**Background**

Contractors renew house connections from inside walk-in sewers, where the street cannot be opened. They need a hydraulic auger boring and pipe jacking rig that stands across the sewer, cores through its wall and bores outwards, level or at a slant. The maker is a steel fabricator with a machine shop and two fitters. Five rigs are built a year, so no patterns or dies can be paid for.

**Goals**

- Work in round sewers of 1,200 to 1,500 mm diameter.
- Push the pipe with 155.8 kN and pull it back with 93 kN. For coring, the thrust must be adjustable down to 4 kN.
- Turn the auger with 4,000 N m, and at up to 70 rpm under lighter load. Turn the core bit at 130 rpm.
- Core through a sewer wall 150 mm thick.
- Discharge stones of 80 mm.
- Stay fixed in the sewer when oil pressure is lost.
- Be fixed in place by one person with hand tools, at no more than 500 N of hand force.

**Constraints**

- Supply: an existing 24 kW pack with 250 bar, 80 l/min for rotation and 49 l/min for feed, and a 24 V stop circuit.
- Temporary steel pipes of 279 x 10 and 219.1 x 10 mm. Each section advances the bore 300 mm.
- Auger shanks: hexagon, 55 mm across flats and 62 mm long, with an M16 cross bolt.
- Core bits of 250 and 300 mm diameter with a 1 1/4-7 UNC thread, and flushing water at 4 bar.
- Mass with the rig's own loose tools: 700 kg at most, for the site hoist.
- Surroundings: sewage, grit and wash-down water.
- Cost of materials and labour: 60,000 euros at most.

---

**What the sewer and the pipe ask for**

The 1,200 mm sewer sets the length, and the 1,500 mm one the reach. An auger's shank must clear twice when a section is added, so the stroke must be at least 300 + 2 x 62 = 424 mm. I take 430 mm. The worst loads are full push, full pull, and full torque together with pull.

**Design decisions**

1. **Thrust beside the bore.** One cylinder behind the drive is the simplest layout. But chamber and drive take 525 mm, the gap for a new section 424 mm and a cylinder of this stroke at least 540 mm, which is far over 1,200 mm. So two cylinders lie beside the spindle, 240 mm each side, and their barrels reach forward past the chamber. With 63 mm bores and 40 mm rods at 25 MPa they push with 2 x 3,117 mm² x 25 = 155.9 kN and pull with 2 x 1,861 x 25 = 93 kN.

2. **Thrust straight into the wall.** The rods are pinned between ribs on the rear shoe, so the push does not pass through the frame. Spherical rod eyes, and pins that float 2 mm up and down, keep the carriage's weight off the rods.

3. **Bracing by screws.** Hydraulic props are quicker, but a leak would let the rig drop. Four Tr 36 x 6 screws lock themselves, as their lead angle is only 3.3 degrees. A spanner with 400 N on 900 mm gives 360 N m, which I estimate braces each screw with 65 kN, or 130 kN a shoe. Full push takes at most half of itself off the front shoe: 130 - 78 = 52 kN stay. Even if the whole pull came off the rear shoe, 37 kN would stay.

4. **Shoes for the smallest sewer.** The 15 mm plates are rolled to a radius of 600 mm. They fit a 1,200 mm sewer fully and bear along their middle in a larger one, where they could rock. So strips are screwed along their upper and lower edges. At 1,500 mm the gap there is 8.8 mm and the strips are 8 mm thick, which lets a shoe tilt by only about 0.2 degrees. Thicker ones would lift its middle off the wall and bend it. Thinner sets, each just under its own gap, serve the sizes between, and at 1,200 mm the strips come off. Below about 1,320 mm the strips are thinner than the screws' 3.7 mm heads, so there the shoes' holes must be countersunk too, and the screws be shorter. The front shoe's 320 mm opening passes the 300 mm bit.

5. **Beams that are both frame and slide.** Two 98 mm square beams lie 760 mm apart, centre to centre. Solid bars would weigh about 35 kg more each and take the rig past its 700 kg limit. I use tube with 8 mm walls, 7 mm once milled, between solid ends that hold the brace nuts. At full pull a beam carries at most 88 kN, about 50 MPa in the end welds.

6. **A carriage that cannot lift.** Bronze pads run on top of each beam, on its inner side and on a keeper below. If full thrust acts 65 mm off the axis, each keeper holds 155.8 x 65 / 2 / 103 = 49 kN. The keepers grip only the beams' inner edges, so they pass the legs.

7. **Two motors for two speeds.** A single motor for 4,000 N m needs 1,118 cm³ a turn, and at 130 rpm it would swallow 145 l/min. Two stock 250 cm³ motors drive one wheel of 38 teeth through pinions of 17. In parallel they give 1,118 cm³ x 25 MPa / 2π x 0.9 = 4,000 N m. In series 73 l/min gives 130 rpm.

8. **Bearings that work both ways.** Taper roller bearings 30216 and 30214 stand back to back. Push on the spindle seats in the bulkhead, and pull presses the cover onto its case. Needle bearings carry the pinions, so the motor shafts carry torque only.

9. **The spoil chamber is the push ring.** A separate ring would lengthen the rig. The chamber's 281 mm socket takes the large pipe, and a loose ring adapts it to the small one. The two walls beside its windows leave 12,870 mm² at the lid bolt's hole, so full push stresses them to 12 MPa. Four M20 bolt tips draw the large pipe back, each with 23 kN. Spoil leaves below through a 90 x 170 mm window with a sprung flap. Above, a lid gives access to the tool bolt.

10. **Coring with its own fuse.** A stub in the auger's socket carries a flushing head with a bronze water ring. One M6 bolt drives the head and shears at about 840 to 1,000 N m, before the bit's thread suffers. A 200 mm extension serves sewers over 1,350 mm.

11. **Controls on the carriage.** Two lever valves, a speed selector, a throttle and a thrust relief valve sit on one manifold, so only two supply hoses, a return, a drain and the stop cable run to the pack. A load-holding valve stops the carriage from running back. The couplings differ in size, so they cannot be swapped. The long hoses arch over the far side plate and drag their slack on the invert.

**How five a year are made**

The cost aim and the ban on patterns rule out a cast gear case.

- Shoes, edge strips, ribs and welded plates: S355, laser- or flame-cut. Shoes and doors are also rolled. The strips are too narrow for that and stay flat, as their curve would be only 0.2 mm deep.
- Carriage: welded complete and stress-relieved. Only then are bearing seats, joint faces, pad seats and keeper grooves cut, so welding cannot pull them out of line.
- Beams: tube, bushes and ends are welded, then milled on all four faces.
- Spindle, brace screws and nuts, anchor pins, core stub and flushing shaft: 42CrMo4, turned.
- Wheel and pinions: 16MnCr5, hobbed, case-hardened and ground.
- Bearing caps, spoil chamber and small push ring: S355, turned. Manifold and screw blocks: S355, milled.
- Guide pads: phosphor bronze, milled. Stainless shims under the side and lower pads take up wear.
- Bought: cylinders, motors, valves, bearings, seals, gauges, hoses, core bit and extension.

**From bare carriage to braced rig**

1. Fit pads, front bearing, spindle, wheel and pinions. Close the cover on its dowels and set the locknut.
2. Fit caps and seals, motors, chamber, paddles and doors, then cylinders and valves.
3. Bring the beams up from below and screw on the keepers.
4. Fit the brace screws with their nuts, then the shoes, pin the rods and screw on the edge strips.
5. Fit the saddle, connect the hoses, fill and bleed.

In service, the side and lower pads are re-shimmed, and the tool bolt is reached through the lid with the pack off.

**Check against the brief**

- Sewers of 1,200 to 1,500 mm: met in size; the span runs from 1,180 to 1,536 mm. The brace screws' strength at 1,500 mm is to be tested.
- Push and pull: 155.9 and 93 kN at the cylinders. Pad friction takes a little from a centred load. From full push 65 mm off the axis it takes about 4 x 49 x 0.1 = 20 kN, as the top pads press back as hard as the keepers and I assume a friction of 0.1. So both fall short at the pipe; by how much is to be tested. Will the buyer count them at the cylinders?
- Thrust down to 4 kN: not shown. The relief valve's lowest 5 bar give 3.1 kN, but each bar in the return adds 0.25 kN. Its pressure must be worked out: the model allows for 10 bar, which would make 5.6 kN, and over 3.5 bar it needs a wider hose.
- Torque and speeds: torque missed, speeds to be tested; 4,000 N m needs the full 90% efficiency and all 250 bar across the motors, so hose losses make it a miss. A higher gear ratio would cost the 70 rpm, which take 78 of the 80 l/min, so the buyer must say which comes first. At full torque the 24 kW pack allows only about 50 rpm, and less while feeding.
- 150 mm wall: met; the worst case is 176 mm, in a 1,350 mm sewer without the extension.
- 80 mm stones: missed with the small pipe, to be tested with the large one. The window passes them, but a square hub would leave only 73 mm to the chamber wall, and the tool bolt's head on top of it 78 mm. So the hub's corners are turned down to 96 mm across, which leaves (260 - 96) / 2 = 82 mm, and the head is sunk 3 mm, which leaves 81 mm. The small pipe's 199 mm bore leaves only 52 mm beside the hub, and at most (199 - 55) / 2 = 72 mm beside any shank, so ground with 80 mm stones needs the large pipe. Will the buyer agree to that?
- Fixed without pressure: met at rest, as the threads' lead angle of 3.3 degrees is under the 5.9 that a friction of 0.1 holds; vibration is to be tested.
- Hand force: 400 N by calculation; the bracing force is to be tested, by one person in a 1,200 mm sewer.
- Pack and stop circuit: met in size; the lever valves take 315 bar, and the stop button is made for 24 V.
- Pipes, bits and water: met in size, with sockets of 281 and 221 mm, a 1 1/4-7 UNC nose and a water tap for 15 bar. The buyer must confirm that no pipe is more than 1.9 mm oversize.
- Adding 300 mm auger sections: met in size; loading is to be tested. The stroke is 6 mm more than the 424 mm, but the auger's seat lies 38.5 mm inside the chamber's mouth, so with a closed mouth a new auger would have to go in at a tilt. A slot in the top of the mouth, and one in the small ring, let it in straight: they are 42 mm deep, and 70 mm wide for a shank of 55 / cos 30° = 63.5 mm across corners. The ring's two bolts sit 30 degrees off the vertical to clear them. The far cylinder's front hose crosses behind the lid, as over the mouth it would bar the way from above.
- Mass: still open. It is 636 kg with loose tools and one set of edge strips, but the cradle, the 300 mm bit and the spanner are still to be weighed.
- Sewage and grit: to be tested. A V-ring, a grease pack and a lip seal guard the spindle.
- Five a year without patterns or dies: met, as all made pieces are cut, rolled, welded or machined.
- Cost: not costed; prices and hours must be added up against the 60,000 euros before release. Welded plate, stock motors and stock cylinders serve it.

Weak spots, all still open:

- In a 1,500 mm sewer a bare shoe could rock. Weight, torque and pull together might then stress a brace screw to about 720 MPa, just under its yield point. The edge strips hold the rocking to about 0.2 degrees, but the screw's stress with them still has to be worked out, and tested.
- The feet reach only about 85 mm below the legs, so timber must bring the rig up to the sewer's centre. Loose timber could slip and let the rig fall, so a safe stand before bracing is missed. It must be one bolted cradle with pockets for the feet, and with layers to bolt on for larger sewers, whose centre lies up to 150 mm higher. Its timbers, its bolts and its fit to the invert and to a slanted rig still have to be worked out.
- With both braces fully closed, the chamber stops only 3 mm short of the saddle. In a 1,200 mm sewer 23 mm stay, so a guard for fingers must be worked out.
- The operator reads the feed's travel by eye, so a beam needs a scale.

**What could still drop the rig**

The model that follows has no cradle yet, and of the edge strips only the 8 mm set. Until the thinner sets and the countersinks for them are made, the rig may be used only at 1,200 and 1,500 mm, as a bare shoe could rock in between. The cradle and the brace screws' stress hold up release, because the rig could fall on someone. Together with the 300 mm bit and the spanner, the cradle may weigh 700 - 636 = 64 kg.

design.py (build123d, millimetres) builds the pieces and their assembly, and ends with product, the parts list, where each made piece names the folder of its shop programs. Its other words: bodies: what moves as one, the first standing still; joins: how the copies of a body hold; joints: a tree, each at 0 in the pose drawn; couples: gears, screws, belts and cables; followers: pushed along until they touch; springs: their two ends; cables: drawn only; order: each copy with the way it comes from, and how far; show: about six seconds of the product at work; stands: false if it is held, hung or bolted down; mounted: what a wall, door or bench holds; yearly: how many are made in a year; spec: the ratings, loads, sizes and flows of such a product; drives: what moves each axis; tools: tool points with their payload; tolerances: datums, sizes and fits that matter, by piece. Part 1 of 4:

FILE: design.py
"""Hydraulic auger boring and pipe jacking rig that bores house connections outwards from a walk-in sewer."""
import functools
import math

from build123d import *


# Rig frame: X along the bore toward the rear shoe, Y along the sewer, origin on the spindle axis midway between the shoes.
SLOPE, AXIS_HEIGHT = 12, 650
CLOSED_LENGTH, WIDTH, SPAN = 1200, 900, 1500
BRACE_SLACK, BRACE_RESERVE = 10, 18  # each brace closes further to enter a DN 1200 sewer, and opens further to clamp in a worn or oversize DN 1500
BRACE_TRAVEL = (SPAN - CLOSED_LENGTH) / 2 + BRACE_SLACK
PRESSURE, PUSH, PULL, TORQUE = 250, 155800, 93000, 4000  # bar, N, N, N m
LEAD_IN = 1  # chamfer on bores, spigots and shaft ends
PITCH = {6: 1, 8: 1.25, 10: 1.5, 12: 1.75, 16: 2, 20: 2.5}  # ISO metric coarse threads
CLEAR = {6: 6.6, 8: 9, 10: 11, 12: 13.5, 16: 17.5, 20: 22}  # ISO 273 medium clearance holes
G14, G38, G12, G34 = 13.157, 16.662, 20.955, 26.441  # ISO 228 pipe threads
PITCH |= {G14: 1.337, G38: 1.337, G12: 1.814, G34: 1.814}
TAP_DRILL = {6: 5, 8: 6.8, 10: 8.5, 12: 10.2, 16: 14, 20: 17.5, G14: 11.8, G38: 15.25, G12: 19, G34: 24.5}
CAP_HEAD = {6: (10, 5), 8: (13, 6), 10: (16, 8), 12: (18, 10), 16: (24, 14)}  # ISO 4762: head, key
HEX_HEAD = {12: (18, 7.5), 16: (24, 10), 20: (30, 12.5)}  # ISO 4017: across flats, height
SUNK_HEAD = {6: (13.44, 4), 10: (22.4, 6)}  # ISO 10642: head, key

# Shoes; their frame has its origin on the crown of the outer face, with x outward
SHOE_R, SHOE_T, SHOE_ARC, OPENING_D = 600, 15, 50, 320  # the opening passes a 300 core bit
STRIP_T, STRIP_ARC, STRIP_SCREWS = 8, (22, 25), (-390, -130, 130, 390)  # edge strips for DN 1500, where the gap is 8.8; they keep the shoe from rocking, and come off in DN 1200
EYE_T, EYE_Y, EYE_AT, EYE_R, EYE_HOLE, EYE_FOOT = 12, 416, (-115, 193), 34, 36, (168, 243)
BLOCK_FACE, BLOCK_W, BLOCK_H, BLOCK_BORE, BLOCK_SOCKET, BLOCK_PIN, BLOCK_RELIEF = -62, 70, 124, 36.2, 38, 17, 20  # socket and trunnion
BLOCK_SWING = 2  # the socket is oblong, so the shoe swings on its trunnions and one nut may run 5 turns ahead of the other
RIB_T, RIB_H, RIB_NOSE, RIB_TIP, RIB_FLAT, RIB_GAP, RIB_CAP_T = 20, 150, -105, -90, 45, 52, 10
ANCHOR_X, ANCHOR_D, ANCHOR_HEAD, ANCHOR_GROOVE, ANCHOR_END = -60, 35, (45, 8), (30.3, 1.6), 6  # groove for a DIN 471 circlip, in a round tip beyond the flats
ANCHOR_FLOAT, ANCHOR_PLAY = 2, 0.3  # the pins float up and down in the ribs, so the beams carry the carriage and the rods only thrust
ANCHOR_COLLAR, ANCHOR_TAIL = (40, 35), (ANCHOR_D, 32)  # diameter and width across the flats, which bear on the flanks of the inner and the outer rib's slot
ANCHOR_OVERRUN, ANCHOR_SLOT_R = 2, 10  # the flats run on into the gap between the ribs, and the slots have round corners
GUIDE_T, GUIDE_Y, GUIDE_DEPTH, GUIDE_TOP, GUIDE_SLOT = 12, 185, 45, 175, (14, 70, 145)
SHELF_T, SHELF_Z, SHELF_NOSE, SHELF_W = 20, -180, -150, 400
SADDLE_X, SADDLE_T, SADDLE_W, SADDLE_Z, SADDLE_PINS, SADDLE_THREAD = -95, 40, 300, (-160, -92), (-148, -113), 22
SADDLE_R, SADDLE_LEAD, SADDLE_SLOPE = 141, 15, 30  # the cradle, which leads a pipe in from either side
SADDLE_DROP, SADDLE_LIFT, JACK_L = 18, 35, 90  # it drops to pass a 300 core bit, and rises 1.5 for the large pipe and 31.5 for the small one
POST_T, POST_W, POST_TOP, POST_SLOT, POST_PLAY = 15, 60, -58, 16.4, 0.5

# Beams, legs and feet
BEAM_L, BEAM_STOCK, BEAM_WALL, BEAM_R, BEAM_Y, END_L = 980, 100, 8, 12, 380, 110  # EN 10210 hollow section between two solid ends
WAY_STOCK, END_BORE, END_SEAM = 1, 49, 6  # tube, ends and bushes are welded, the ends' bevels filled, and then milled straight on all four faces
BEAM, TUBE_L = BEAM_STOCK - 2 * WAY_STOCK, BEAM_L - 2 * END_L
STATION_PITCH, BUSH_D, BUSH_BORE, BUSH_L, BUSH_HOLE = 108, 40, 28, 96, 40.2
STATIONS = [k * STATION_PITCH for k in range(-2, 3)]
LEG_X, LEG_W, LEG_D, LEG_L, LEG_WALL, LEG_R = 218, 100, 50, 235, 5, 6
LEG_Y = BEAM_Y + (BEAM - LEG_D) / 2
STAY_W, STAY_L, STAY_WALL, STAY_DROP = 40, 140, 4, 26
GUSSET_T, GUSSET_L, GUSSET_H, GUSSET_TOE, GUSSET_Y, SPACER_L, SPACER_H = 10, 165, 125, 6, 420, 90, 30
TYPE_PLATE, TYPE_PLATE_DROP, RIVET_PITCH = (86, 165, 1), 92, (72, 150)
RIVET_D, RIVET_HEAD, RIVET_MANDREL, RIVET_HOLE, RIVET_GRIP = 3.2, (6.7, 1.3), 2, 3.3, LEG_WALL + TYPE_PLATE[2]
FOOT_REACH, FOOT_DROP, FOOT_BOSS, FOOT_BOSS_H, FOOT_ARM_H = 52, 160, 40, 44, 24
FOOT_D, FOOT_T, FOOT_HUB, FOOT_H, FOOT_NUT_H, FOOT_SCREW_L, FOOT_SCREW_SINK = 72, 10, 34, 23, 10, 180, 3

# Brace screws, ISO 2904 Tr 36 x 6, run in grease; their frame has its origin on the nut's tail, with z outward
TR_D, TR_PITCH, TR_DEPTH, TR_BORE, TR_ROOT, TR_ANGLE, TR_BACKLASH = 36, 6, 3.5, 30, 1.9, 30, 0.3
NUT_AF, NUT_D, NUT_H = 70, 76, 26  # 360 N m, or 400 N on a 900 spanner, braces each screw with 65 kN, so neither shoe comes off the wall at full push or pull
NUT_WASHER, NUT_WASHER_SEAT = (78, 52, 2), 78.2  # ISO 6525 thrust washer, faced with PTFE (friction 0.08) and let into the beam's end
NUT_JOURNAL, NUT_SEAT = 50, 50  # diameter and length in the beam's end
NUT_GROOVE = (45.2, 6, 4)  # root, start, width: its O-ring keeps water out of the beam and drags enough to stop the slack nut from creeping
NUT_TRACK, DOG_SCREW_L, DOG_POINT = (44, 22, 9), 25, (8.5, 6.3)  # root, start, width: the point of an ISO 4028 M12 screw runs in it, so the nut also draws its shoe in
BRACE_X = BEAM_L / 2 - NUT_SEAT
SCREW_L = SPAN / 2 + BLOCK_FACE + BLOCK_SOCKET - BRACE_X + BRACE_RESERVE
SCREW_RELIEF, SCREW_CHAMFER, SCREW_PIN_D, STOP_WASHER, STOP_THREAD = 12, 4, 13.5, (44, 13.5, 4), 24  # a washer on its tail keeps the screw in the nut
NUT_PLATE_T, NUT_PLATE_CORNER, NUT_PLATE_BORE = 12, 24, 38  # the plate turns with its nut and keeps the spanner on the hexagon, which is open all round
NUT_PLATE_PCD, NUT_PLATE_THREAD = 55, 11

# Carriage slides
SLIDE_X, SLIDE_L, SLIDE_PLAY, SIDE_PLAY = -35, 300, 0.15, 0.5
SIDE_T, SIDE_Y, SIDE_Z, SIDE_HOLES, SIDE_HOLE_Z = 15, 432, (-45, 125), (-81, -44, -7), 86
PAD_L, PAD_W, PAD_T, PAD_PITCH, PAD_SINK, PAD_SPREAD, TOP_SPREAD = 80, 30, 8, 35, 2, 105, 128
PAD_SEAT, PAD_SEAT_DEPTH = (PAD_W + 6, PAD_L + 6, 9), 2  # the top pads' seats are milled into the welded carriage
SHIM_T = 2  # under the side and lower pads, chosen from 0.5 to 4 to set the play and take up wear
TOP_T, CHEEK_T, CHEEK_EDGE, CHEEK_BOTTOM, CHEEK_HAUNCH = 15, 25, -55, -97, 20
TOP_Z = BEAM / 2 + SLIDE_PLAY + PAD_T - PAD_SEAT_DEPTH
CHEEK_Y = BEAM_Y - BEAM / 2 - SIDE_PLAY - PAD_T - SHIM_T - CHEEK_T
KEEPER_X, KEEPER_L, KEEPER_H, KEEPER_PITCH, KEEPER_SINK = -10, 130, 30, 35, (20, 10)  # full thrust 65 off the axis lifts it with 49 kN, or 43 of the 60 kN in each of its three M12 screws
KEEPER_W, KEEPER_PAD_AT, KEEPER_THREAD, KEEPER_SCREW_L = 50, 35, 12, 60
KEEPER_LEDGE, KEEPER_PLAY = 4, 0.2  # it stands on the flank of a groove in the cheek, so its screws carry no shear
PAD_HOLES = [x + dx for x in (-PAD_SPREAD, PAD_SPREAD) for dx in (-PAD_PITCH / 2, PAD_PITCH / 2)]
TOP_HOLES = [(x, y) for x in (-TOP_SPREAD, TOP_SPREAD) for y in (-PAD_PITCH / 2, PAD_PITCH / 2)]  # the top pads lie across the beam and keep it from rolling

# Gear case; its outlines are in (Y, Z)
CASE_FRONT, PLATE_T, WALL_H, GASKET_T, WALL_T, CASE_RIM = -69, 39, 59.5, 0.5, 24, 10  # from 40 and 60 plate
FRONT_SEAT_D, FRONT_SEAT_DEPTH = 384, 0.5  # the face for front cap and spoil chamber, milled into the welded bulkhead
WALL_X = CASE_FRONT + PLATE_T
COVER_X = WALL_X + WALL_H + GASKET_T
CASE_BACK = COVER_X + PLATE_T
CASE_HALF = [(105, -180), (155, -130), (155, 45), (192, 85), (192, 165), (145, 212)]
WING_HALF = [(170, -190), (212, -148), (212, -104), (228, -88), (CHEEK_Y - 15, -88), (CHEEK_Y - 15, -62), (CHEEK_Y, -62), (CHEEK_Y, TOP_Z + TOP_T), (202, TOP_Z + TOP_T), (202, 100)]
CASE_SCREWS = [(s * y, z) for y, z in ((55, -168), (143, -115), (143, 0), (180, 120), (135, 200), (45, 200)) for s in (1, -1)]
CASE_DOWELS, DOWEL_D, DOWEL_L, DOWEL_DEPTH, DOWEL_HOLE = [(143, -60), (-180, 152)], 10, 40, 20, 22
DOWEL_TIGHT, DOWEL_SLIP = DOWEL_D - 0.03, DOWEL_D + 0.03
FILLER_Y, TOOLING_HOLES = 90, [(s * y, z) for y, z in ((262, -68), (160, -168)) for s in (1, -1)]
PLUG_FACE, SIGHT_GLASS_AT = (34, 1.5), (0, 120)  # spot faces for the seals of filler and drain; with the rig level, 2.3 l of gear oil reach the middle of the glass, and the pinions' needle bearings dip in it
CAP_SCREW_DEPTH, MOTOR_SCREW_DEPTH, CASE_SCREW_DEPTH, CHAMBER_SCREW_DEPTH = 16, 26, 22, 24  # of the threads
LUG_T, LUG_Z, LUG_BASE, LUG_REACH, LUG_R, LUG_HOLE, LUG_XS = 10, 125, 70, 36, 27, 30, (-54, 6)
SKIP_X, SKIP_Y, SKIP_Z, SKIP_T, SKIP_D, SKIP_L, SKIP_CENTRE = -108, 192, -128, 12, 40, 100, 6
SKIP_NOSE, SKIP_R, SKIP_EYE_X = -185, 10, -155  # the eye takes the skip's safety chain

# Spur stage: 2 x 250 cm3 x 38 / 17 = 1118 cm3 a spindle turn, which gives 4000 N m at 250 bar and 90% efficiency
MODULE, WHEEL_TEETH, PINION_TEETH, PRESSURE_ANGLE, BACKLASH, HOB_TIP_R = 6, 38, 17, 20, 0.2, 1.2
MOTOR_ANGLES = (130, 50)
GEAR_CENTRES = MODULE * (WHEEL_TEETH + PINION_TEETH) / 2
MOTORS = [(GEAR_CENTRES * math.cos(math.radians(a)), GEAR_CENTRES * math.sin(math.radians(a))) for a in MOTOR_ANGLES]
WHEEL_W, WHEEL_HUB, WHEEL_HUB_L, WHEEL_BORE, WHEEL_X = 54, 105, 64, 75, -34
WHEEL_SHRINK = 0.08  # shrunk on at 170 C, the wheel holds 5000 N m by friction, and its keys only back that up
WHEEL_KEY, WHEEL_KEY_DEPTHS, KEYWAY_R = (20, 12, 63), (7.5, 4.9), 0.5  # DIN 6885
PINION_W, JOURNAL_D, JOURNAL_L, THRUST_WASHER = 57.5, 50, 26, (70, 50.2, 1)
NEEDLE_CUP, NEEDLE_L, NEEDLE_WALL, NEEDLE_D, NEEDLE_COUNT = 58, 25, 1, 3, 43  # HK5025
NEEDLE_BORE, NEEDLE_SEAT = NEEDLE_CUP - 0.04, 27.5  # pressed in
MOTOR_PILOT, MOTOR_PILOT_L, MOTOR_RECESS, MOTOR_PCD = 82.55, 6, 6.5, 106.4  # SAE A four-bolt flange: four M12 10.9 hold 1500 N m by friction
MOTOR_SHAFT, SPLINE_TEETH, SPLINE_MODULE, SPLINE_ANGLE, SPLINE_L = 31.75, 14, 25.4 / 12, 30, 56  # SAE J498 spline, 14 teeth 12/24: 920 N m press its flanks with 80 MPa
SPLINE_MAJOR, SPLINE_MINOR, SPLINE_PLAY, SPLINE_RELIEF = 32.2, 27.6, 0.12, (33, 50)  # in the pinion, whose bore is relieved beyond the shaft's end
MOTOR_L, MOTOR_W, MOTOR_FLANGE, MOTOR_NECK, MOTOR_GEROTOR, MOTOR_PORTS = 204, 104, 18, 62, (84, 124), (140, 186)
MOTOR_BOLTS = [(MOTOR_PCD / 2 * math.cos(math.radians(a)), MOTOR_PCD / 2 * math.sin(math.radians(a))) for a in (45, 135, 225, 315)]

# Spindle on ISO 355 taper roller bearings (bore, outside, width, cone, cup), back to back
FRONT_BEARING, REAR_BEARING, CUP_SHOULDER, CUP_LAND, CUP_LEAD_IN = (80, 140, 28.25, 26, 22), (70, 125, 26.25, 24, 21), 6, 7, 0.4
CUP_PRESS, SPIGOT_PLAY = 0.03, 0.08  # under the cup's diameter: its N7 seat, and the cap's spigot
FRONT_CUP_X, REAR_CUP_X = WALL_X - CUP_SHOULDER, COVER_X + CUP_SHOULDER
COLLAR_X, LOCKNUT_X = FRONT_CUP_X - FRONT_BEARING[2], REAR_CUP_X + REAR_BEARING[2]
SEAL = (100, 120, 12)  # DIN 3760
V_RING = (139.6, 7, 11.3)  # bore as stretched from 126, section, length: it sits on the front cap and its lip presses on the paddle disc; the room between it and the shaft seal is packed with grease
NOSE_X, HEX_X, TAIL_X, HEX_AF, HEX_D, HEX_PLAY = -150, -92, 78, 55, 62, 0.2  # the hub's socket takes the spindle and an auger's shank, both of 55 hexagon
WHEEL_GROOVE, WHEEL_SEAT_END, TAIL_RELIEF, LOCKNUT = (72, 2.65), 37, (67, 57, 61), (92, 12, 2)
CAP_T, CAP_WALL, CAP_PLAY, O_CORD, O_DEPTH, O_WIDTH = 12, 4, 0.3, 2, 1.6, 2.7
FRONT_SPIGOT, REAR_SPIGOT = [PLATE_T - CUP_SHOULDER - bearing[4] - CAP_PLAY for bearing in (FRONT_BEARING, REAR_BEARING)]
FRONT_CAP_D, FRONT_CAP_PCD, FRONT_CAP_HUB, FRONT_CAP_H, SEAL_LIP = 190, 168, 140, 22, 3
REAR_CAP_D, REAR_CAP_PCD, REAR_CAP_HUB, REAR_CAP_H, REAR_CAP_ROOM = 170, 150, 128, 20, 14
DISC_D, DISC_T, DISC_BORE, HUB, HUB_L, DISC_PIN, DISC_PIN_X = 250, 11.5, 66, 80, 110, 14, -126
DISC_PIN_WALL, DISC_PIN_SWING = 3, 1.5  # ISO 8752 spring pin; the spindle's hole is oblong, so the hexagon takes the torque and the pin only the pull
TOOL_BOLT_X, SHANK_L = -176, 62  # an M16 bolt, put in through the upper window, passes a tool's shank and screws into the hub's far wall
HUB_CORNERS, TOOL_BOLT_SINK = 96, (34, 3)  # the hub's corners are turned down and the bolt's head is let in, so a stone of 80 passes between them and the chamber
PADDLE = (80, 30, 86)  # flat bar: two paddles take the spoil from the auger's last flight and sweep it out
STUB_COLLAR, STUB_PILOT = (80, 53), (62, 64)  # diameter and length: the core stub brings the core drill's seat and shear bolt out in front of the chamber

# Spoil chamber, whose socket is the push ring for pipe of 279 x 10, and its two doors
CHAMBER_D, CHAMBER_BORE, CHAMBER_L, CHAMBER_FLANGE_D, CHAMBER_FLANGE_T, CHAMBER_PCD = 310, 260, 163, 372, 20, 344  # at full stroke it stops short of the saddle, even with both braces closed
CHAMBER_SCREW_ANGLES = (-25, 0, 25, 155, 180, 205)  # beside the two walls that carry the pull, and clear of the doors
SOCKET_D, SOCKET_L, SOCKET_LEAD_IN = 281, 50, 3  # the pipe's bore runs on into the chamber's without a step, so a 250 flight passes
PIPE_BOLT_AT, PIPE_BOLT_L, PIPE_BOLT_ANGLES = 25, 25, (45, 135, 225, 315)  # the tips of four M20 bolts enter holes in the pipe's wall, end short of its bore, and draw it back
RING_SOCKET, RING_BORE, RING_SHOULDER, RING_PLAY = 221, 200, 8, 0.5  # the small push ring, for pipe of 219.1 x 10, goes into the socket
RING_BOLT_L, RING_BOLT_ANGLES = 55, (60, 240)  # its two M20 bolts pass the chamber's wall, beside the shank's slot, and hold ring and pipe
SHANK_SLOT = (70, 42, 10)  # width, depth, corners: through the top of chamber's and ring's mouth a new auger's shank comes down straight in front of the hub
WINDOW_L, WINDOW_W, WINDOW_R, WINDOW_AT = 90, 170, 20, 60  # each passes a stone of a third of the pipe's bore
DOOR_T, DOOR_L, DOOR_ARC, DOOR_SWING = 3, 100, (38, 130), 95  # below, a flap that the spoil pushes open; above, a lid that stays open past its balance
HINGE_R, HINGE_ANGLE, HINGE_T, HINGE_EYE, HINGE_HOLE, HINGE_BASE, HINGE_PLAY = 175, 141, 8, 14, 16.4, 40, 1
DOOR_RIB_H, DOOR_RIB_ARC, DOOR_RIB_GAP, DOOR_HORN, DOOR_HEEL = 14, (54, 124), 64, (192, 46), (26, 10)  # the horn (radius, angle) is the handle, and the heel (length, width) the stop
DOOR_PIN_D, DOOR_PIN_HEAD, DOOR_PIN_GROOVE, DOOR_PIN_END = 16, (22, 4), (15.2, 1.1), 3  # groove for a DIN 471 circlip
LID_BOLT_L, LID_BOLT_ANGLE = 25, 45  # M16, for the tool bolt's spanner
SPRING_WIRE, SPRING_R, SPRING_PITCH, SPRING_COILS, SPRING_LEG = 3.5, 11, 3.7, 14, 55  # wound up 70 degrees, it shuts the flap with 1.7 N m against 1.3 of its weight

# Feed cylinders 63/40: 156 kN push and 93 kN pull for the pair at 250 bar
CYLINDER_Y, STROKE, FEED_OUT, BORE, ROD, BARREL = 240, 430, 370, 63, 40, 75
SLEEVE, SLEEVE_WALL, SLEEVE_R, MOUNT_X, MOUNT_T, MOUNT_W, MOUNT_H, BARREL_SEAT, BARREL_HOLE = 100, 8, 12, 225, 29, 120, 190, 75.3, 78
HEAD_T, HEAD_W, HEAD_H, GLAND_L, PISTON_L, BASE_L, ROD_EYE = 30, 110, 180, 30, 45, 35, (82, 22, 50)
EYE_BALL = (47, 25)  # ISO 12240 GE 35: it tilts 6 degrees and floats along the anchor pin, so the shoe's swing doesn't bend the rod
BARREL_L = GLAND_L + STROKE + PISTON_L + BASE_L
MOUNT_HOLES = [(x, y) for x in (-32, 32) for y in (-72, 72)]

# Valve group; the manifold's frame has its origin in the middle of its foot
MANIFOLD_X, MANIFOLD_W, MANIFOLD_D, MANIFOLD_H = -12, 95, 90, 195
MANIFOLD_Y, MANIFOLD_Z = -SIDE_Y + MANIFOLD_D / 2, TOP_Z + TOP_T
GALLERY_D, P_AT, T_AT, GAUGE_AT, GAUGE_BORE = 16, (2, 103), (-12, 151), (10, -18), 10
FEED_INLET, ROTATION_INLET, FEED_GALLERY, ROTATION_GALLERY = (-28, 103), (22, 103), 22, 48  # each valve has its own pump, inlet and blind pressure gallery
VALVE_PORTS, VALVE_O, VALVE_O_SEAT = (-18, 18), (17, 2.5), (22.2, 2)  # P and T on the face toward the manifold, the work ports A and B on the face toward the end block
TIE_Y, TIE_Z, TIE_DEPTH, STOP_DEPTH, PORT_DEPTH, PORT_STEM = 29, 127, 20, 13, 18, 12
CLAMP_W, CLAMP_H, CLAMP_T, CLAMP_Z = 100, 60, 8, 78
VALVE_W, VALVE_D, VALVE_H, SPOOL_Z, LEVER_Y, LEVER_L, LEVER_THROW = 48, 84, 68, 8, -58, 205, 15
END_W, END_BACK, HOLDER_H, SELECTOR_H = 38, 50, 102, 88
HOLDER_PORTS = [(7.5, -21), (-7.5, 5), (7.5, 31), (-7.5, 57)]  # staggered, to leave room for a ring spanner
SELECTOR_SIDE_PORTS, SELECTOR_TOP_PORTS = (-16, 30), (-20, 26)  # to the near and the far motor, a spanner's width apart
CONTROL_STEM, CONTROL_LUG, SELECTOR_THROW, KNOB_THROW, KNOB_Z = (10, 14), (8.5, 3, 6), 90, 270, (45, -12)  # the knobs set the feed's speed and its thrust
STOP_BOX, STOP_AT, STOP_HOLES, STOP_HEAD = (44, 100, 36), (-40, 74), (8, 40), (40, 28)  # the head stands out beyond everything near it
GAUGE_LUG, GAUGE_LUG_X, GAUGE_LUG_HOLE, SNUBBER_L = (40, 64, 30), -162, 47, 42  # far enough out for the gauge to be screwed in past the valves
GAUGE_LUG_FACE = (25, 1.5)  # ISO 1179 spot faces for the G1/4 seals
COUPLING_L, COUPLING_BEND, STOP_PLUG_D = 150, 45, 20
PRESSURE_SLEEVE, RETURN_SLEEVE, FEED_SLEEVE, DRAIN_SLEEVE = 38, 42, 32, 28  # ISO 16028 sizes 16, 19, 12.5 and 6.3: none fits another
FITTINGS = {G14: (19, 17, 40), G38: (22, 21, 45), G12: (27, 25, 50), G34: (32, 34, COUPLING_L)}  # across flats, ferrule, length

# Core drill, lying on the invert: a flushing head with a 1 1/4-7 UNC nose, an extension for sewers over DN 1350, and the 250 bit for the small pipe; a 300 bit for the large pipe fits the same nose
DRILL_AT, DRILL_YAW, DRILL_ROLL = (18, 700), 5, 6
FLUSH_FLANGE, FLUSH_COLLAR, FLUSH_JOURNAL, FLUSH_NECK, FLUSH_NOSE = (175, 22), (110, 50), (90, 120), (60, 140), (31.75, 175)
FLUSH_PILOT, FLUSH_BORE, FLUSH_CROSS, FLUSH_GROOVE, FLUSH_O, FLUSH_CLIP, FLUSH_RELIEF = (62.2, 66), (12, 100), 8, (82, 10), (85.2, 4, 18), (86.5, 3.15), (27, 6)  # waterway and seals
SPANNER_PCD = 140  # three holes for a pin spanner, which holds the head while the bit is unscrewed
SHEAR_BOLT_L, SHEAR_BOLT_SINK, SHEAR_HOLE, SHEAR_Z = 100, (12, 12), 6.2, 38  # one M6 8.8 bolt drives the head: its shank shears at 840 to 1000 N m, and the nose, at 32 HRC, yields at 1700
SHEAR_BOLT_THREAD, SHEAR_NUT_SINK = 24, (18, 10)  # it passes right through, so that its broken ends can be punched out
SWIVEL_D, SWIVEL_L, SWIVEL_THREAD, UNC_PITCH, UNC_DEPTH = 150, 60, 15, 25.4 / 7, 40
EXTENSION_D, EXTENSION_L, EXTENSION_AF = 48, 200, 41
BIT_D, BIT_L, BIT_WALL, BIT_HUB = 250, 250, 2.5, 50  # short enough to go onto the spindle in a DN 1200 sewer
PIPE_D, PIPE_L, TAP_L = 17, 140, 52

UP, DOWN = (Align.CENTER, Align.CENTER, Align.MIN), (Align.CENTER, Align.CENTER, Align.MAX)


def shoe_x(z, depth=0):
    """Where the inside of a shoe, or an arc that much further in, lies at height z."""
    return math.sqrt((SHOE_R - SHOE_T - depth) ** 2 - z**2) - SHOE_R


def circle_at(r, angle):
    return r * math.cos(math.radians(angle)), r * math.sin(math.radians(angle))


def circle_of(pcd, count, start=0):
    return [circle_at(pcd / 2, start + 360 * k / count) for k in range(count)]


def both_sides(half):
    return half + [(-x, y) for x, y in reversed(half)]


def facing(point, z_dir, x_dir=None):
    return Plane(origin=point, x_dir=x_dir, z_dir=z_dir).location


def drilled_depth(d, depth):
    return depth + math.ceil(3 * PITCH[d])


def tapped(d, depth):
    """A blind tapped hole at each current location."""
    Cylinder(d / 2, depth, align=DOWN, mode=Mode.SUBTRACT)
    Cylinder(TAP_DRILL[d] / 2, drilled_depth(d, depth), align=DOWN, mode=Mode.SUBTRACT)


def drilled(d, depth):
    """A blind hole with the drill's point at each current location."""
    Cylinder(d / 2, depth, align=DOWN, mode=Mode.SUBTRACT)
    with Locations((0, 0, -depth)):
        Cone(0, d / 2, 0.3 * d, align=DOWN, mode=Mode.SUBTRACT)


def bored(d, depth):
    """A seat with its lead-in at each current location."""
    Cylinder(d / 2, depth, align=DOWN, mode=Mode.SUBTRACT)
    Cone(d / 2, d / 2 + LEAD_IN, LEAD_IN, align=DOWN, mode=Mode.SUBTRACT)


def chamfered(corners):
    """A turned profile of (diameter, z) corners, each with its chamfer as an optional third value, as plain (diameter, z) points."""
    points = []
    for k, (d, z, *edge) in enumerate(corners):
        if not edge:
            points.append((d, z))
            continue
        for d1, z1, *_ in (corners[k - 1], corners[(k + 1) % len(corners)]):
            share = edge[0] / math.hypot((d1 - d) / 2, z1 - z)
            points.append((d + (d1 - d) * share, z + (z1 - z) * share))
    return points


def section(corners):
    """The half section of a turned piece."""
    with BuildSketch(Plane.XZ) as half:
        with BuildLine():
            Polyline(*[(d / 2, z) for d, z in chamfered(corners)], close=True)
        make_face()
    return half.sketch


def hexagon(across_flats, z=0):
    with BuildSketch(Plane.XY.offset(z)) as flats:
        RegularPolygon(across_flats / 2, 6, major_radius=False)
    return flats.sketch


def box_tube(w, h, wall, r, length):
    with BuildPart() as tube:
        with BuildSketch():
            RectangleRounded(w, h, r)
            RectangleRounded(w - 2 * wall, h - 2 * wall, r - wall, mode=Mode.SUBTRACT)
        extrude(amount=length)
    return tube.part


def ring(outside, bore, height):
    with BuildPart() as tube:
        Cylinder(outside / 2, height, align=UP)
        Hole(bore / 2)
    return tube.part


# ---------------------------------------------------------------- shoes


def strip_screws(r):
    """The places of an upper edge strip's screws, at that radius."""
    x, z = circle_at(1, sum(STRIP_ARC) / 2)
    return [facing((r * x - SHOE_R, y, r * z), (x, 0, z)) for y in STRIP_SCREWS]


def make_edge_strip():
    start, end = STRIP_ARC
    with BuildPart() as strip:
        with BuildSketch(Plane.XZ):
            with BuildLine():
                outer, inner = [CenterArc((-SHOE_R, 0), r, start, end - start) for r in (SHOE_R + STRIP_T, SHOE_R)]
                Line(outer @ 0, inner @ 0)
                Line(outer @ 1, inner @ 1)
            make_face()
        extrude(amount=WIDTH / 2, both=True)
        with Locations(*strip_screws(SHOE_R + STRIP_T)):
            CounterSinkHole(CLEAR[6] / 2, SUNK_HEAD[6][0] / 2, counter_sink_angle=90)
    return strip.part


def make_rear_shoe():
    angles = [math.radians(k * SHOE_ARC / 2) for k in (-1, 0, 1)]
    with BuildPart() as shoe:
        with BuildSketch(Plane.XZ):
            with BuildLine():
                outer, inner = [ThreePointArc(*[(r * math.cos(a) - SHOE_R, r * math.sin(a)) for a in angles]) for r in (SHOE_R, SHOE_R - SHOE_T)]
                Line(outer @ 0, inner @ 0)
                Line(outer @ 1, inner @ 1)
            make_face()
        extrude(amount=WIDTH / 2, both=True)
        with Locations(*[Rot(turn, 0, 0) * place for turn in (0, 180) for place in strip_screws(SHOE_R)]):
            Hole(6 / 2, SHOE_T + 1)
    return shoe.part


def make_front_shoe():
    with BuildPart() as shoe:
        add(make_rear_shoe())
        for x in (-4 * SHOE_T, SHOE_T):  # the opening is cut round in the flat, so rolling leaves its edge radial
            with BuildSketch(Plane.YZ.offset(x)):
                with BuildLine():
                    Spline(*[(y, (SHOE_R + x) * math.tan(run / (SHOE_R - SHOE_T / 2))) for y, run in circle_of(OPENING_D, 24)], periodic=True)
                make_face()
        loft(ruled=True, mode=Mode.SUBTRACT)
    return shoe.part


def make_lifting_eye():
    with BuildPart() as eye:
        with BuildSketch():
            with BuildLine():
                low, high = [(shoe_x(z), z) for z in EYE_FOOT]
                touch = []
                for (x, z), side in ((low, -1), (high, 1)):
                    dx, dz = x - EYE_AT[0], z - EYE_AT[1]
                    angle = math.atan2(dz, dx) + side * math.acos(EYE_R / math.hypot(dx, dz))
                    touch.append((EYE_AT[0] + EYE_R * math.cos(angle), EYE_AT[1] + EYE_R * math.sin(angle)))
                    Line((x, z), touch[-1])
                ThreePointArc(touch[0], (EYE_AT[0] - EYE_R, EYE_AT[1]), touch[1])
                ThreePointArc(low, (shoe_x(EYE_AT[1]), EYE_AT[1]), high)
            make_face()
            with Locations(EYE_AT):
                Circle(EYE_HOLE / 2, mode=Mode.SUBTRACT)
        extrude(amount=EYE_T)
    return eye.part


def block_socket():
    with BuildSketch(Plane((BLOCK_FACE, 0, 0), (0, 0, 1), (-1, 0, 0))) as socket:
        SlotCenterToCenter(BLOCK_SWING, BLOCK_BORE)
    return socket.sketch


def make_screw_block():
    with BuildPart() as block:
        with BuildSketch():
            with Locations((BLOCK_FACE, 0)):
                Rectangle(-BLOCK_FACE, BLOCK_H, align=(Align.MIN, Align.CENTER))
            with Locations((-SHOE_R, 0)):
                Circle(SHOE_R - SHOE_T, mode=Mode.INTERSECT)
        extrude(amount=BLOCK_W / 2, both=True)
        extrude(block_socket(), -BLOCK_SOCKET, mode=Mode.SUBTRACT)
        chamfer(block.faces().sort_by(Axis.X)[0].inner_wires()[0].edges(), LEAD_IN)
        with Locations(*[facing((BLOCK_FACE + BLOCK_PIN, s * BLOCK_H / 2, 0), (0, s, 0)) for s in (1, -1)]):
            Cylinder(12 / 2, BLOCK_H / 2, align=DOWN, mode=Mode.SUBTRACT)
            drilled(CLEAR[12], BLOCK_RELIEF)
    return block.part


def slotted_rib(d, flats):
    with BuildPart() as rib:
        with BuildSketch():
            Polygon((0, RIB_H), (RIB_TIP, RIB_H), (RIB_NOSE, RIB_FLAT), (RIB_NOSE, -RIB_FLAT), (RIB_TIP, -RIB_H), (0, -RIB_H), align=None)
            with Locations((-SHOE_R, 0)):
                Circle(SHOE_R - SHOE_T, mode=Mode.INTERSECT)
            with Locations((ANCHOR_X, 0)):
                RectangleRounded(flats + ANCHOR_PLAY, d + 2 * ANCHOR_FLOAT + ANCHOR_PLAY, ANCHOR_SLOT_R, mode=Mode.SUBTRACT)
        extrude(amount=RIB_T)
    return rib.part


def make_anchor_rib():
    return slotted_rib(*ANCHOR_TAIL)


def make_inner_anchor_rib():
    return slotted_rib(*ANCHOR_COLLAR)


def make_rib_cap():
    with BuildPart() as cap:
        Box(shoe_x(RIB_H + RIB_CAP_T) - RIB_TIP, RIB_GAP + RIB_T, RIB_CAP_T, align=(Align.MIN, Align.CENTER, Align.MIN))
    return cap.part


ANCHOR_GRIP = RIB_GAP + 2 * RIB_T + 0.5
ANCHOR_L = ANCHOR_GRIP + ANCHOR_GROOVE[1] + ANCHOR_END
ANCHOR_SHANK, ANCHOR_TIP = [size - 0.1 for size in ANCHOR_TAIL]
ANCHOR_SHOULDER = RIB_T + ANCHOR_OVERRUN
ANCHOR_OUTLINE = [(0, ANCHOR_L), (ANCHOR_TIP, ANCHOR_L, LEAD_IN), (ANCHOR_TIP, ANCHOR_GRIP), (ANCHOR_SHANK, ANCHOR_GRIP, LEAD_IN), (ANCHOR_SHANK, ANCHOR_SHOULDER),
                  (ANCHOR_COLLAR[0], ANCHOR_SHOULDER, LEAD_IN), (ANCHOR_COLLAR[0], 0), (ANCHOR_HEAD[0], 0), (ANCHOR_HEAD[0], -ANCHOR_HEAD[1], LEAD_IN), (0, -ANCHOR_HEAD[1])]
ANCHOR_FLATS = [(ANCHOR_COLLAR[1], 0, ANCHOR_SHOULDER), (ANCHOR_TAIL[1], RIB_T + RIB_GAP - ANCHOR_OVERRUN, ANCHOR_L)]  # width, start, end


def groove(root, start, width, outside):
    return section([(root, start), (outside + 2, start), (outside + 2, start + width), (root, start + width)])


def make_anchor_pin():
    with BuildPart() as pin:
        revolve(section(ANCHOR_OUTLINE))
        revolve(groove(ANCHOR_GROOVE[0], ANCHOR_GRIP, ANCHOR_GROOVE[1], ANCHOR_D), mode=Mode.SUBTRACT)
        for width, start, end in ANCHOR_FLATS:
            with BuildSketch(Plane.XY.offset(start)):
                Circle(ANCHOR_HEAD[0] / 2)
                Rectangle(ANCHOR_HEAD[0], width, mode=Mode.SUBTRACT)
            extrude(amount=end - start, mode=Mode.SUBTRACT)
    return pin.part


def make_guide_rib():
    width, *ends = GUIDE_SLOT
    with BuildPart() as rib:
        with BuildSketch():
            with Locations((-SHOE_R, 0)):
                Circle(SHOE_R - SHOE_T)
                Circle(SHOE_R - SHOE_T - GUIDE_DEPTH, mode=Mode.SUBTRACT)
            with Locations((0, SHELF_Z)):
                Rectangle(SHOE_R, GUIDE_TOP - SHELF_Z, align=(Align.CENTER, Align.MIN), mode=Mode.INTERSECT)
            low, high = [Vector(shoe_x(z, GUIDE_DEPTH / 2), z) for z in ends]
            SlotCenterPoint((low + high) / 2, high, width, mode=Mode.SUBTRACT)  # takes the pipe's hold-down strap
        extrude(amount=GUIDE_T)
    return rib.part


def make_shelf():
    with BuildPart() as shelf:
        with BuildSketch():
            with Locations((SHELF_NOSE, 0)):
                Rectangle(shoe_x(SHELF_Z - SHELF_T) - SHELF_NOSE, SHELF_W, align=(Align.MIN, Align.CENTER))
        extrude(amount=SHELF_T)
        with Locations((SADDLE_X, 0)):
            Hole(20 / 2)
    return shelf.part


def make_saddle_post():
    low, high = SADDLE_PINS[0] - SADDLE_DROP, SADDLE_PINS[1] + SADDLE_LIFT
    with BuildPart() as post:
        with BuildSketch() as outline:
            with Locations((0, SHELF_Z)):
                Rectangle(POST_W, POST_TOP - SHELF_Z, align=(Align.CENTER, Align.MIN))
            chamfer(outline.vertices().group_by(Axis.Y)[-1], 10)
            SlotCenterPoint((0, (low + high) / 2), (0, high), POST_SLOT, mode=Mode.SUBTRACT)
        extrude(amount=POST_T)
    return post.part


SADDLE_FLARE = SADDLE_LEAD * math.tan(math.radians(SADDLE_SLOPE))


def saddle_outline(radius):
    with BuildSketch() as outline:
        with Locations((0, SADDLE_Z[0])):
            Rectangle(SADDLE_W, SADDLE_Z[1] - SADDLE_Z[0], align=(Align.CENTER, Align.MIN))
        Circle(radius, mode=Mode.SUBTRACT)
    return outline.sketch


def make_saddle():
    with BuildPart() as saddle:
        extrude(saddle_outline(SADDLE_R), SADDLE_T)
        with Locations(Pos(0, 0, 0), facing((0, 0, SADDLE_T), (0, 0, -1), (1, 0, 0))):
            Cone(SADDLE_R + SADDLE_FLARE, SADDLE_R, SADDLE_LEAD, align=UP, mode=Mode.SUBTRACT)
        with Locations(*[facing((s * SADDLE_W / 2, z, SADDLE_T / 2), (s, 0, 0)) for s in (1, -1) for z in SADDLE_PINS]):
            tapped(12, SADDLE_THREAD)
    return saddle.part


# ---------------------------------------------------------------- bracing


def trapezoid_turn(root_r, mouth_r, root_w):
    """One right-handed turn of a thread's groove."""
    mouth_w = root_w + 2 * abs(mouth_r - root_r) * math.tan(math.radians(TR_ANGLE / 2))
    with BuildPart() as turn:
        with BuildLine():
            Helix(TR_PITCH, TR_PITCH, root_r)
        with BuildSketch(Plane.XZ):
            with BuildLine():
                Polyline((root_r, -root_w / 2), (mouth_r, -mouth_w / 2), (mouth_r, mouth_w / 2), (root_r, root_w / 2), close=True)
            make_face()
        sweep(path=Helix(TR_PITCH, TR_PITCH, root_r, mode=Mode.PRIVATE), is_frenet=True)
    return turn.part


THREAD_L = SCREW_L - BLOCK_SOCKET - SCREW_RELIEF
SCREW_CORE = TR_D - 2 * TR_DEPTH
SCREW_PIN_Z = SCREW_L - BLOCK_SOCKET + BLOCK_PIN
SCREW_NECK = SCREW_CORE - 0.4


def make_brace_screw():
    turn = trapezoid_turn(SCREW_CORE / 2, TR_D / 2 + 0.5, TR_ROOT)
    with BuildPart() as screw:
        Cylinder(TR_D / 2, THREAD_L, align=UP, rotation=(0, 0, 90))
        chamfer(screw.edges().sort_by(Axis.Z)[0], SCREW_CHAMFER)
        for k in range(-1, math.ceil(THREAD_L / TR_PITCH) + 1):
            with Locations((0, 0, k * TR_PITCH)):
                add(turn, mode=Mode.SUBTRACT)
        revolve(section([(0, THREAD_L), (SCREW_NECK, THREAD_L), (SCREW_NECK, THREAD_L + SCREW_RELIEF), (TR_D, THREAD_L + SCREW_RELIEF), (TR_D, SCREW_L, SCREW_CHAMFER), (0, SCREW_L)]))
        with Locations(facing((0, 0, SCREW_PIN_Z), (0, 1, 0))):
            Hole(SCREW_PIN_D / 2)
        with Locations(Rot(180, 0, 0)):
            tapped(12, STOP_THREAD)
    return screw.part


NUT_L, NUT_PLATE_HOLES, DOG_Z = NUT_SEAT + NUT_H, circle_of(NUT_PLATE_PCD, 2), NUT_TRACK[1] + NUT_TRACK[2] / 2
NUT_OUTLINE = [(TR_BORE, 0), (NUT_JOURNAL - 0.1, 0, LEAD_IN), (NUT_JOURNAL - 0.1, NUT_SEAT), (NUT_D, NUT_SEAT, LEAD_IN), (NUT_D, NUT_L, LEAD_IN), (TR_BORE, NUT_L)]


def make_brace_nut():
    turn = trapezoid_turn(TR_BORE / 2 + TR_DEPTH, TR_BORE / 2 - 0.5, TR_ROOT + TR_BACKLASH)
    with BuildPart() as nut:
        revolve(section(NUT_OUTLINE))
        for size in (NUT_GROOVE, NUT_TRACK):
            revolve(groove(*size, NUT_JOURNAL), mode=Mode.SUBTRACT)
        extrude(hexagon(NUT_AF), NUT_L, mode=Mode.INTERSECT)
        for k in range(-1, math.ceil(NUT_L / TR_PITCH) + 1):
            with Locations(Pos(0, 0, k * TR_PITCH) * Rot(0, 0, 180)):
                add(turn, mode=Mode.SUBTRACT)
        with Locations(*[(x, y, NUT_L) for x, y in NUT_PLATE_HOLES]):
            tapped(6, NUT_PLATE_THREAD)
    return nut.part


def make_nut_plate():
    with BuildPart() as plate:
        with BuildSketch() as outline:
            Rectangle(BEAM, BEAM)
            chamfer(outline.vertices(), NUT_PLATE_CORNER)
            Circle(NUT_PLATE_BORE / 2, mode=Mode.SUBTRACT)
        extrude(amount=NUT_PLATE_T)
        with Locations(*[(x, y, NUT_PLATE_T) for x, y in NUT_PLATE_HOLES]):
            CounterSinkHole(CLEAR[6] / 2, SUNK_HEAD[6][0] / 2, counter_sink_angle=90)
    return plate.part


# ---------------------------------------------------------------- beams


def make_beam():
    with BuildPart() as beam:
        with BuildSketch(Plane.YZ):
            RectangleRounded(BEAM_STOCK, BEAM_STOCK, BEAM_R)
            Rectangle(BEAM, BEAM, mode=Mode.INTERSECT)
            RectangleRounded(BEAM_STOCK - 2 * BEAM_WALL, BEAM_STOCK - 2 * BEAM_WALL, BEAM_R - BEAM_WALL, mode=Mode.SUBTRACT)
        extrude(amount=TUBE_L / 2, both=True)
        with Locations(*[facing((x, 0, 0), (0, 1, 0)) for x in STATIONS]):
            Hole(BUSH_HOLE / 2)
    return beam.part


def make_beam_bush():
    return ring(BUSH_D, BUSH_BORE, BUSH_L)


def make_beam_end():
    with BuildPart() as end:
        with BuildSketch():
            RectangleRounded(BEAM_STOCK, BEAM_STOCK, BEAM_R)
        extrude(amount=END_L)
        chamfer(end.edges().group_by(Axis.Z)[0], END_SEAM)
        Box(BEAM, BEAM, END_L, align=UP, mode=Mode.INTERSECT)
        Hole(END_BORE / 2)
        with Locations((0, 0, END_L)):
            Hole(NUT_WASHER_SEAT / 2, NUT_WASHER[2])
        with Locations((0, 0, END_L - NUT_WASHER[2])):
            bored(NUT_JOURNAL, NUT_SEAT)
        with Locations(facing((0, BEAM / 2, END_L - NUT_SEAT + DOG_Z), (0, 1, 0))):
            Hole(12 / 2, BEAM / 2)
    return end.part


def make_leg():
    return box_tube(LEG_W, LEG_D, LEG_WALL, LEG_R, LEG_L)


RIVETS = [(s * RIVET_PITCH[0] / 2, k * RIVET_PITCH[1] / 2) for s in (-1, 1) for k in (-1, 1)]
ON_LEG = facing((0, -LEG_D / 2, LEG_L - TYPE_PLATE_DROP), (0, -1, 0), (1, 0, 0))


def make_drilled_leg():
    with BuildPart() as leg:
        add(make_leg())
        with Locations(*[ON_LEG * Pos(x, y) for x, y in RIVETS]):
            Hole(RIVET_HOLE / 2, LEG_WALL + 1)
    return leg.part


def make_type_plate():
    with BuildPart() as plate:
        with BuildSketch():
            RectangleRounded(*TYPE_PLATE[:2], 2)
            with Locations(*RIVETS):
                Circle(RIVET_HOLE / 2, mode=Mode.SUBTRACT)
        extrude(amount=TYPE_PLATE[2])
    return plate.part


def make_leg_stay():
    return box_tube(STAY_W, LEG_D, STAY_WALL, LEG_R, STAY_L)


def make_gusset():
    with BuildPart() as gusset:
        with BuildSketch():
            Polygon((0, 0), (0, -GUSSET_H), (GUSSET_L, -GUSSET_TOE), (GUSSET_L, 0), align=None)
        extrude(amount=GUSSET_T)
    return gusset.part


def make_gusset_spacer():
    with BuildPart() as spacer:
        Box(SPACER_L, LEG_D, SPACER_H, align=(Align.MAX, Align.CENTER, Align.MAX))
    return spacer.part


def make_foot_block():
    with BuildPart() as block:
        with BuildSketch() as outline:
            Rectangle(FOOT_BOSS, FOOT_BOSS_H)
            Rectangle(FOOT_REACH, FOOT_ARM_H, align=(Align.MIN, Align.CENTER))
            fillet([v for v in outline.vertices() if abs(v.X - FOOT_BOSS / 2) + abs(abs(v.Y) - FOOT_ARM_H / 2) < 0.1], 7.5)
        extrude(amount=FOOT_BOSS / 2, both=True)
        with Locations(facing((0, 0, 0), (0, 1, 0))):
            Hole(20 / 2)
    return block.part


FOOT_OUTLINE = [(20, FOOT_H), (FOOT_HUB, FOOT_H, LEAD_IN), (FOOT_HUB, FOOT_T + 5), (FOOT_D, FOOT_T), (FOOT_D, 0, LEAD_IN), (20, 0)]


def make_foot_disc():
    with BuildPart() as disc:
        revolve(section(FOOT_OUTLINE))
    return disc.part


# ---------------------------------------------------------------- carriage


def make_side_plate():
    with BuildPart() as plate:
        with BuildSketch():
            with Locations((SLIDE_X, sum(SIDE_Z) / 2)):
                RectangleRounded(SLIDE_L, SIDE_Z[1] - SIDE_Z[0], 3)
            with Locations((0, 0), (STATION_PITCH / 2, 0)):  # a bar through one of these locks the carriage to the beam for transport
                Circle(BUSH_BORE / 2, mode=Mode.SUBTRACT)
        extrude(amount=SIDE_T)
        with Locations(*[(x, SIDE_HOLE_Z) for x in SIDE_HOLES]):
            Hole(CLEAR[10] / 2)
    return plate.part


def make_top_plate():
    with BuildPart() as plate:
        with Locations((0, CHEEK_Y - BEAM_Y)):
            Box(SLIDE_L, SIDE_Y - CHEEK_Y, TOP_T, align=(Align.CENTER, Align.MIN, Align.MIN))
        with BuildSketch():
            with Locations((-TOP_SPREAD, 0), (TOP_SPREAD, 0)):
                RectangleRounded(*PAD_SEAT)
        extrude(amount=PAD_SEAT_DEPTH, mode=Mode.SUBTRACT)
        with Locations(*TOP_HOLES):
            Hole(6 / 2)
    return plate.part


KEEPER_Z = -(BEAM / 2 + SLIDE_PLAY + PAD_T + SHIM_T + KEEPER_H / 2)
KEEPER_HOLES, CHEEK_TAB = [-KEEPER_PITCH, 0, KEEPER_PITCH], KEEPER_X - SLIDE_X


def cheek_outline(tab):
    with BuildSketch() as outline:
        with Locations((0, CHEEK_EDGE)):
            Rectangle(SLIDE_L, TOP_Z - CHEEK_EDGE, align=(Align.CENTER, Align.MIN))
        with Locations((tab, 0)):
            Polygon(*both_sides([(KEEPER_L / 2, CHEEK_BOTTOM), (KEEPER_L / 2, CHEEK_EDGE - CHEEK_HAUNCH), (KEEPER_L / 2 + CHEEK_HAUNCH, CHEEK_EDGE)]), align=None)
    return outline.sketch


def make_cheek():
    with BuildPart() as cheek:
        extrude(cheek_outline(CHEEK_TAB), CHEEK_T)
        with Locations((0, KEEPER_Z - KEEPER_H / 2, CHEEK_T)):
            Box(SLIDE_L, KEEPER_H + KEEPER_PLAY, KEEPER_LEDGE, align=(Align.CENTER, Align.MIN, Align.MAX), mode=Mode.SUBTRACT)
        with Locations(*[(x, 0) for x in PAD_HOLES]):
            Hole(6 / 2)
        with Locations(*[(CHEEK_TAB + x, KEEPER_Z) for x in KEEPER_HOLES]):
            Hole(12 / 2)
    return cheek.part


def make_far_cheek():
    with BuildPart() as cheek:
        mirror(make_cheek(), Plane.YZ)
    return cheek.part


def make_keeper():
    with BuildPart() as keeper:
        Box(KEEPER_L, KEEPER_H, KEEPER_W, align=UP)
        with Locations(*[(x, 0, KEEPER_W) for x in KEEPER_HOLES]):
            CounterBoreHole(CLEAR[12] / 2, KEEPER_SINK[0] / 2, KEEPER_SINK[1])
        with Locations(*[facing((s * PAD_PITCH / 2, KEEPER_H / 2, KEEPER_PAD_AT), (0, 1, 0)) for s in (1, -1)]):
            tapped(6, KEEPER_THREAD)
    return keeper.part


PAD_COUNTERSINK = SUNK_HEAD[6][0] + 2 * PAD_SINK


def make_guide_pad():
    with BuildPart() as pad:
        Box(PAD_L, PAD_W, PAD_T, align=UP)
        chamfer(pad.edges().group_by(Axis.Z)[-1], LEAD_IN)
        with Locations((-PAD_PITCH / 2, 0, PAD_T), (PAD_PITCH / 2, 0, PAD_T)):
            CounterSinkHole(CLEAR[6] / 2, PAD_COUNTERSINK / 2, counter_sink_angle=90)
    return pad.part


def make_pad_shim():
    with BuildPart() as shim:
        Box(PAD_L, PAD_W, SHIM_T, align=UP)
        with Locations((-PAD_PITCH / 2, 0), (PAD_PITCH / 2, 0)):
            Hole(CLEAR[6] / 2)
    return shim.part


def case_outline(grown):
    """The outside of the case wall, grown or shrunk all round."""
    with BuildSketch() as outline:
        Polygon(*both_sides(CASE_HALF), align=None)
        if grown:
            offset(amount=grown, kind=Kind.INTERSECTION)
        fillet(outline.vertices(), 12)
    return outline.sketch


def bulkhead_outline():
    with BuildSketch() as outline:
        Polygon(*both_sides(CASE_HALF), align=None)
        offset(amount=CASE_RIM, kind=Kind.INTERSECTION)
        Polygon(*both_sides(WING_HALF), align=None)
    return outline.sketch

def spigot_seat(nominal, seat, depth):
    """A seat with its lead-in, under the recess for the spigot's O-ring."""
    Cylinder(nominal / 2 + O_WIDTH, O_DEPTH, align=DOWN, mode=Mode.SUBTRACT)
    Cylinder(seat / 2, depth, align=DOWN, mode=Mode.SUBTRACT)
    Cone(seat / 2, seat / 2 + O_DEPTH + CUP_LEAD_IN, O_DEPTH + CUP_LEAD_IN, align=DOWN, mode=Mode.SUBTRACT)


def bearing_seat(outside):
    """The seat of a bearing cup and its cap, with a shoulder."""
    Cylinder(outside / 2 - CUP_LAND, PLATE_T, align=DOWN, mode=Mode.SUBTRACT)
    spigot_seat(outside, outside - CUP_PRESS, PLATE_T - CUP_SHOULDER)


FRONT_CAP_HOLES, REAR_CAP_HOLES, CHAMBER_HOLES = circle_of(FRONT_CAP_PCD, 6), circle_of(REAR_CAP_PCD, 6, 30), [circle_at(CHAMBER_PCD / 2, a) for a in CHAMBER_SCREW_ANGLES]
MOTOR_HOLES = [(y + dy, z + dz) for y, z in MOTORS for dy, dz in MOTOR_BOLTS]


def make_bulkhead():
    with BuildPart() as plate:
        extrude(Pos(0, 0, -FRONT_SEAT_DEPTH) * bulkhead_outline(), PLATE_T + FRONT_SEAT_DEPTH)
        Cylinder(FRONT_SEAT_D / 2, FRONT_SEAT_DEPTH, align=DOWN, mode=Mode.SUBTRACT)
        with Locations((CYLINDER_Y, 0), (-CYLINDER_Y, 0)):
            Hole(BARREL_HOLE / 2)
        with Locations(*TOOLING_HOLES):
            Hole(CLEAR[8] / 2)
        with Locations(*[(y, z, PLATE_T) for y, z in MOTORS]):
            bored(NEEDLE_BORE, NEEDLE_SEAT)
        with Locations(Rot(0, 180, 0)):
            bearing_seat(FRONT_BEARING[1])
            with Locations(*FRONT_CAP_HOLES):
                tapped(8, CAP_SCREW_DEPTH)
            with Locations(*CHAMBER_HOLES):
                tapped(12, CHAMBER_SCREW_DEPTH)
    return plate.part


FILLER_AT, DRAIN_AT = (FILLER_Y, CASE_HALF[-1][1], WALL_H / 2), (0, CASE_HALF[0][1], WALL_H / 2)


def make_case_wall():
    with BuildPart() as wall:
        extrude(case_outline(0), WALL_H)
        extrude(case_outline(-WALL_T), WALL_H, mode=Mode.SUBTRACT)
        with Locations(*[(y, z, WALL_H) for y, z in CASE_SCREWS]):
            tapped(10, CASE_SCREW_DEPTH)
        with Locations(*[(y, z, WALL_H) for y, z in CASE_DOWELS]):
            Hole(DOWEL_TIGHT / 2, DOWEL_HOLE)
            Hole(DOWEL_D / 2 - 0.1, DOWEL_HOLE + 0.5)
        with Locations(facing(FILLER_AT, (0, 1, 0)), facing(DRAIN_AT, (0, -1, 0))):
            CounterBoreHole(G12 / 2, PLUG_FACE[0] / 2, PLUG_FACE[1], WALL_T + 1)
    return wall.part


def make_cover_gasket():
    with BuildPart() as gasket:
        extrude(case_outline(0), GASKET_T)
        extrude(case_outline(-WALL_T), GASKET_T, mode=Mode.SUBTRACT)
        with Locations(*CASE_SCREWS, *CASE_DOWELS):
            Hole(CLEAR[10] / 2)
    return gasket.part


def make_cover():
    with BuildPart() as cover:
        extrude(case_outline(CASE_RIM), PLATE_T)
        with Locations((0, 0, PLATE_T)):
            bearing_seat(REAR_BEARING[1])
            with Locations(*MOTORS):
                Hole(NEEDLE_BORE / 2)
                spigot_seat(MOTOR_PILOT, MOTOR_PILOT, MOTOR_RECESS)
            with Locations(*MOTOR_HOLES):
                tapped(12, MOTOR_SCREW_DEPTH)
            with Locations(*REAR_CAP_HOLES):
                tapped(8, CAP_SCREW_DEPTH)
            with Locations(*CASE_SCREWS):
                Hole(CLEAR[10] / 2)
            with Locations(*CASE_DOWELS):
                Hole(DOWEL_SLIP / 2)
            with Locations(SIGHT_GLASS_AT):
                Hole(G12 / 2)
    return cover.part


def lug_outline(base, reach, r, hole):
    """A lug that stands on the y axis and reaches along x."""
    angle = math.atan2(base / 2, -reach) - math.acos(r / math.hypot(reach, base / 2))
    x, y = reach + r * math.cos(angle), r * math.sin(angle)
    with BuildSketch() as outline:
        with BuildLine():
            Polyline((x, y), (0, base / 2), (0, -base / 2), (x, -y))
            ThreePointArc((x, -y), (reach + r, 0), (x, y))
        make_face()
        with Locations((reach, 0)):
            Circle(hole / 2, mode=Mode.SUBTRACT)
    return outline.sketch


def make_case_eye():
    with BuildPart() as eye:
        extrude(lug_outline(LUG_BASE, LUG_REACH, LUG_R, LUG_HOLE), LUG_T, dir=(0, 0, 1))
    return eye.part


def make_skip_lug():
    root = CASE_FRONT - FRONT_SEAT_DEPTH
    with BuildPart() as lug:
        with BuildSketch() as outline:
            Rectangle(root - SKIP_NOSE, LUG_BASE, align=(Align.MIN, Align.CENTER))
            fillet(outline.vertices().group_by(Axis.X)[-1], SKIP_R)
            for x, d in ((SKIP_X, SKIP_D + 0.4), (SKIP_EYE_X, LUG_HOLE)):
                with Locations((root - x, 0)):
                    Circle(d / 2, mode=Mode.SUBTRACT)
        extrude(amount=SKIP_T)
    return lug.part


SKIP_OUTLINE = [(0, SKIP_L), (SKIP_D, SKIP_L, 2), (SKIP_D, 0, LEAD_IN), (0, 0)]


def make_skip_pin():
    with BuildPart() as pin:  # the spoil skip hangs on the pair
        revolve(section(SKIP_OUTLINE))
        with Locations((0, 0, SKIP_L)):
            Cone(0, SKIP_CENTRE / 2, SKIP_CENTRE / 2, align=DOWN, mode=Mode.SUBTRACT)
    return pin.part


SLEEVE_L = MOUNT_X - MOUNT_T - WALL_X


def make_cylinder_sleeve():
    return box_tube(SLEEVE, SLEEVE, SLEEVE_WALL, SLEEVE_R, SLEEVE_L)


def make_cylinder_mount():
    with BuildPart() as mount:
        with BuildSketch():
            RectangleRounded(MOUNT_W, MOUNT_H, 6)
        extrude(amount=MOUNT_T)
        with Locations((0, 0, MOUNT_T)):
            bored(BARREL_SEAT, MOUNT_T)
            with Locations(*MOUNT_HOLES):
                Hole(16 / 2)
    return mount.part
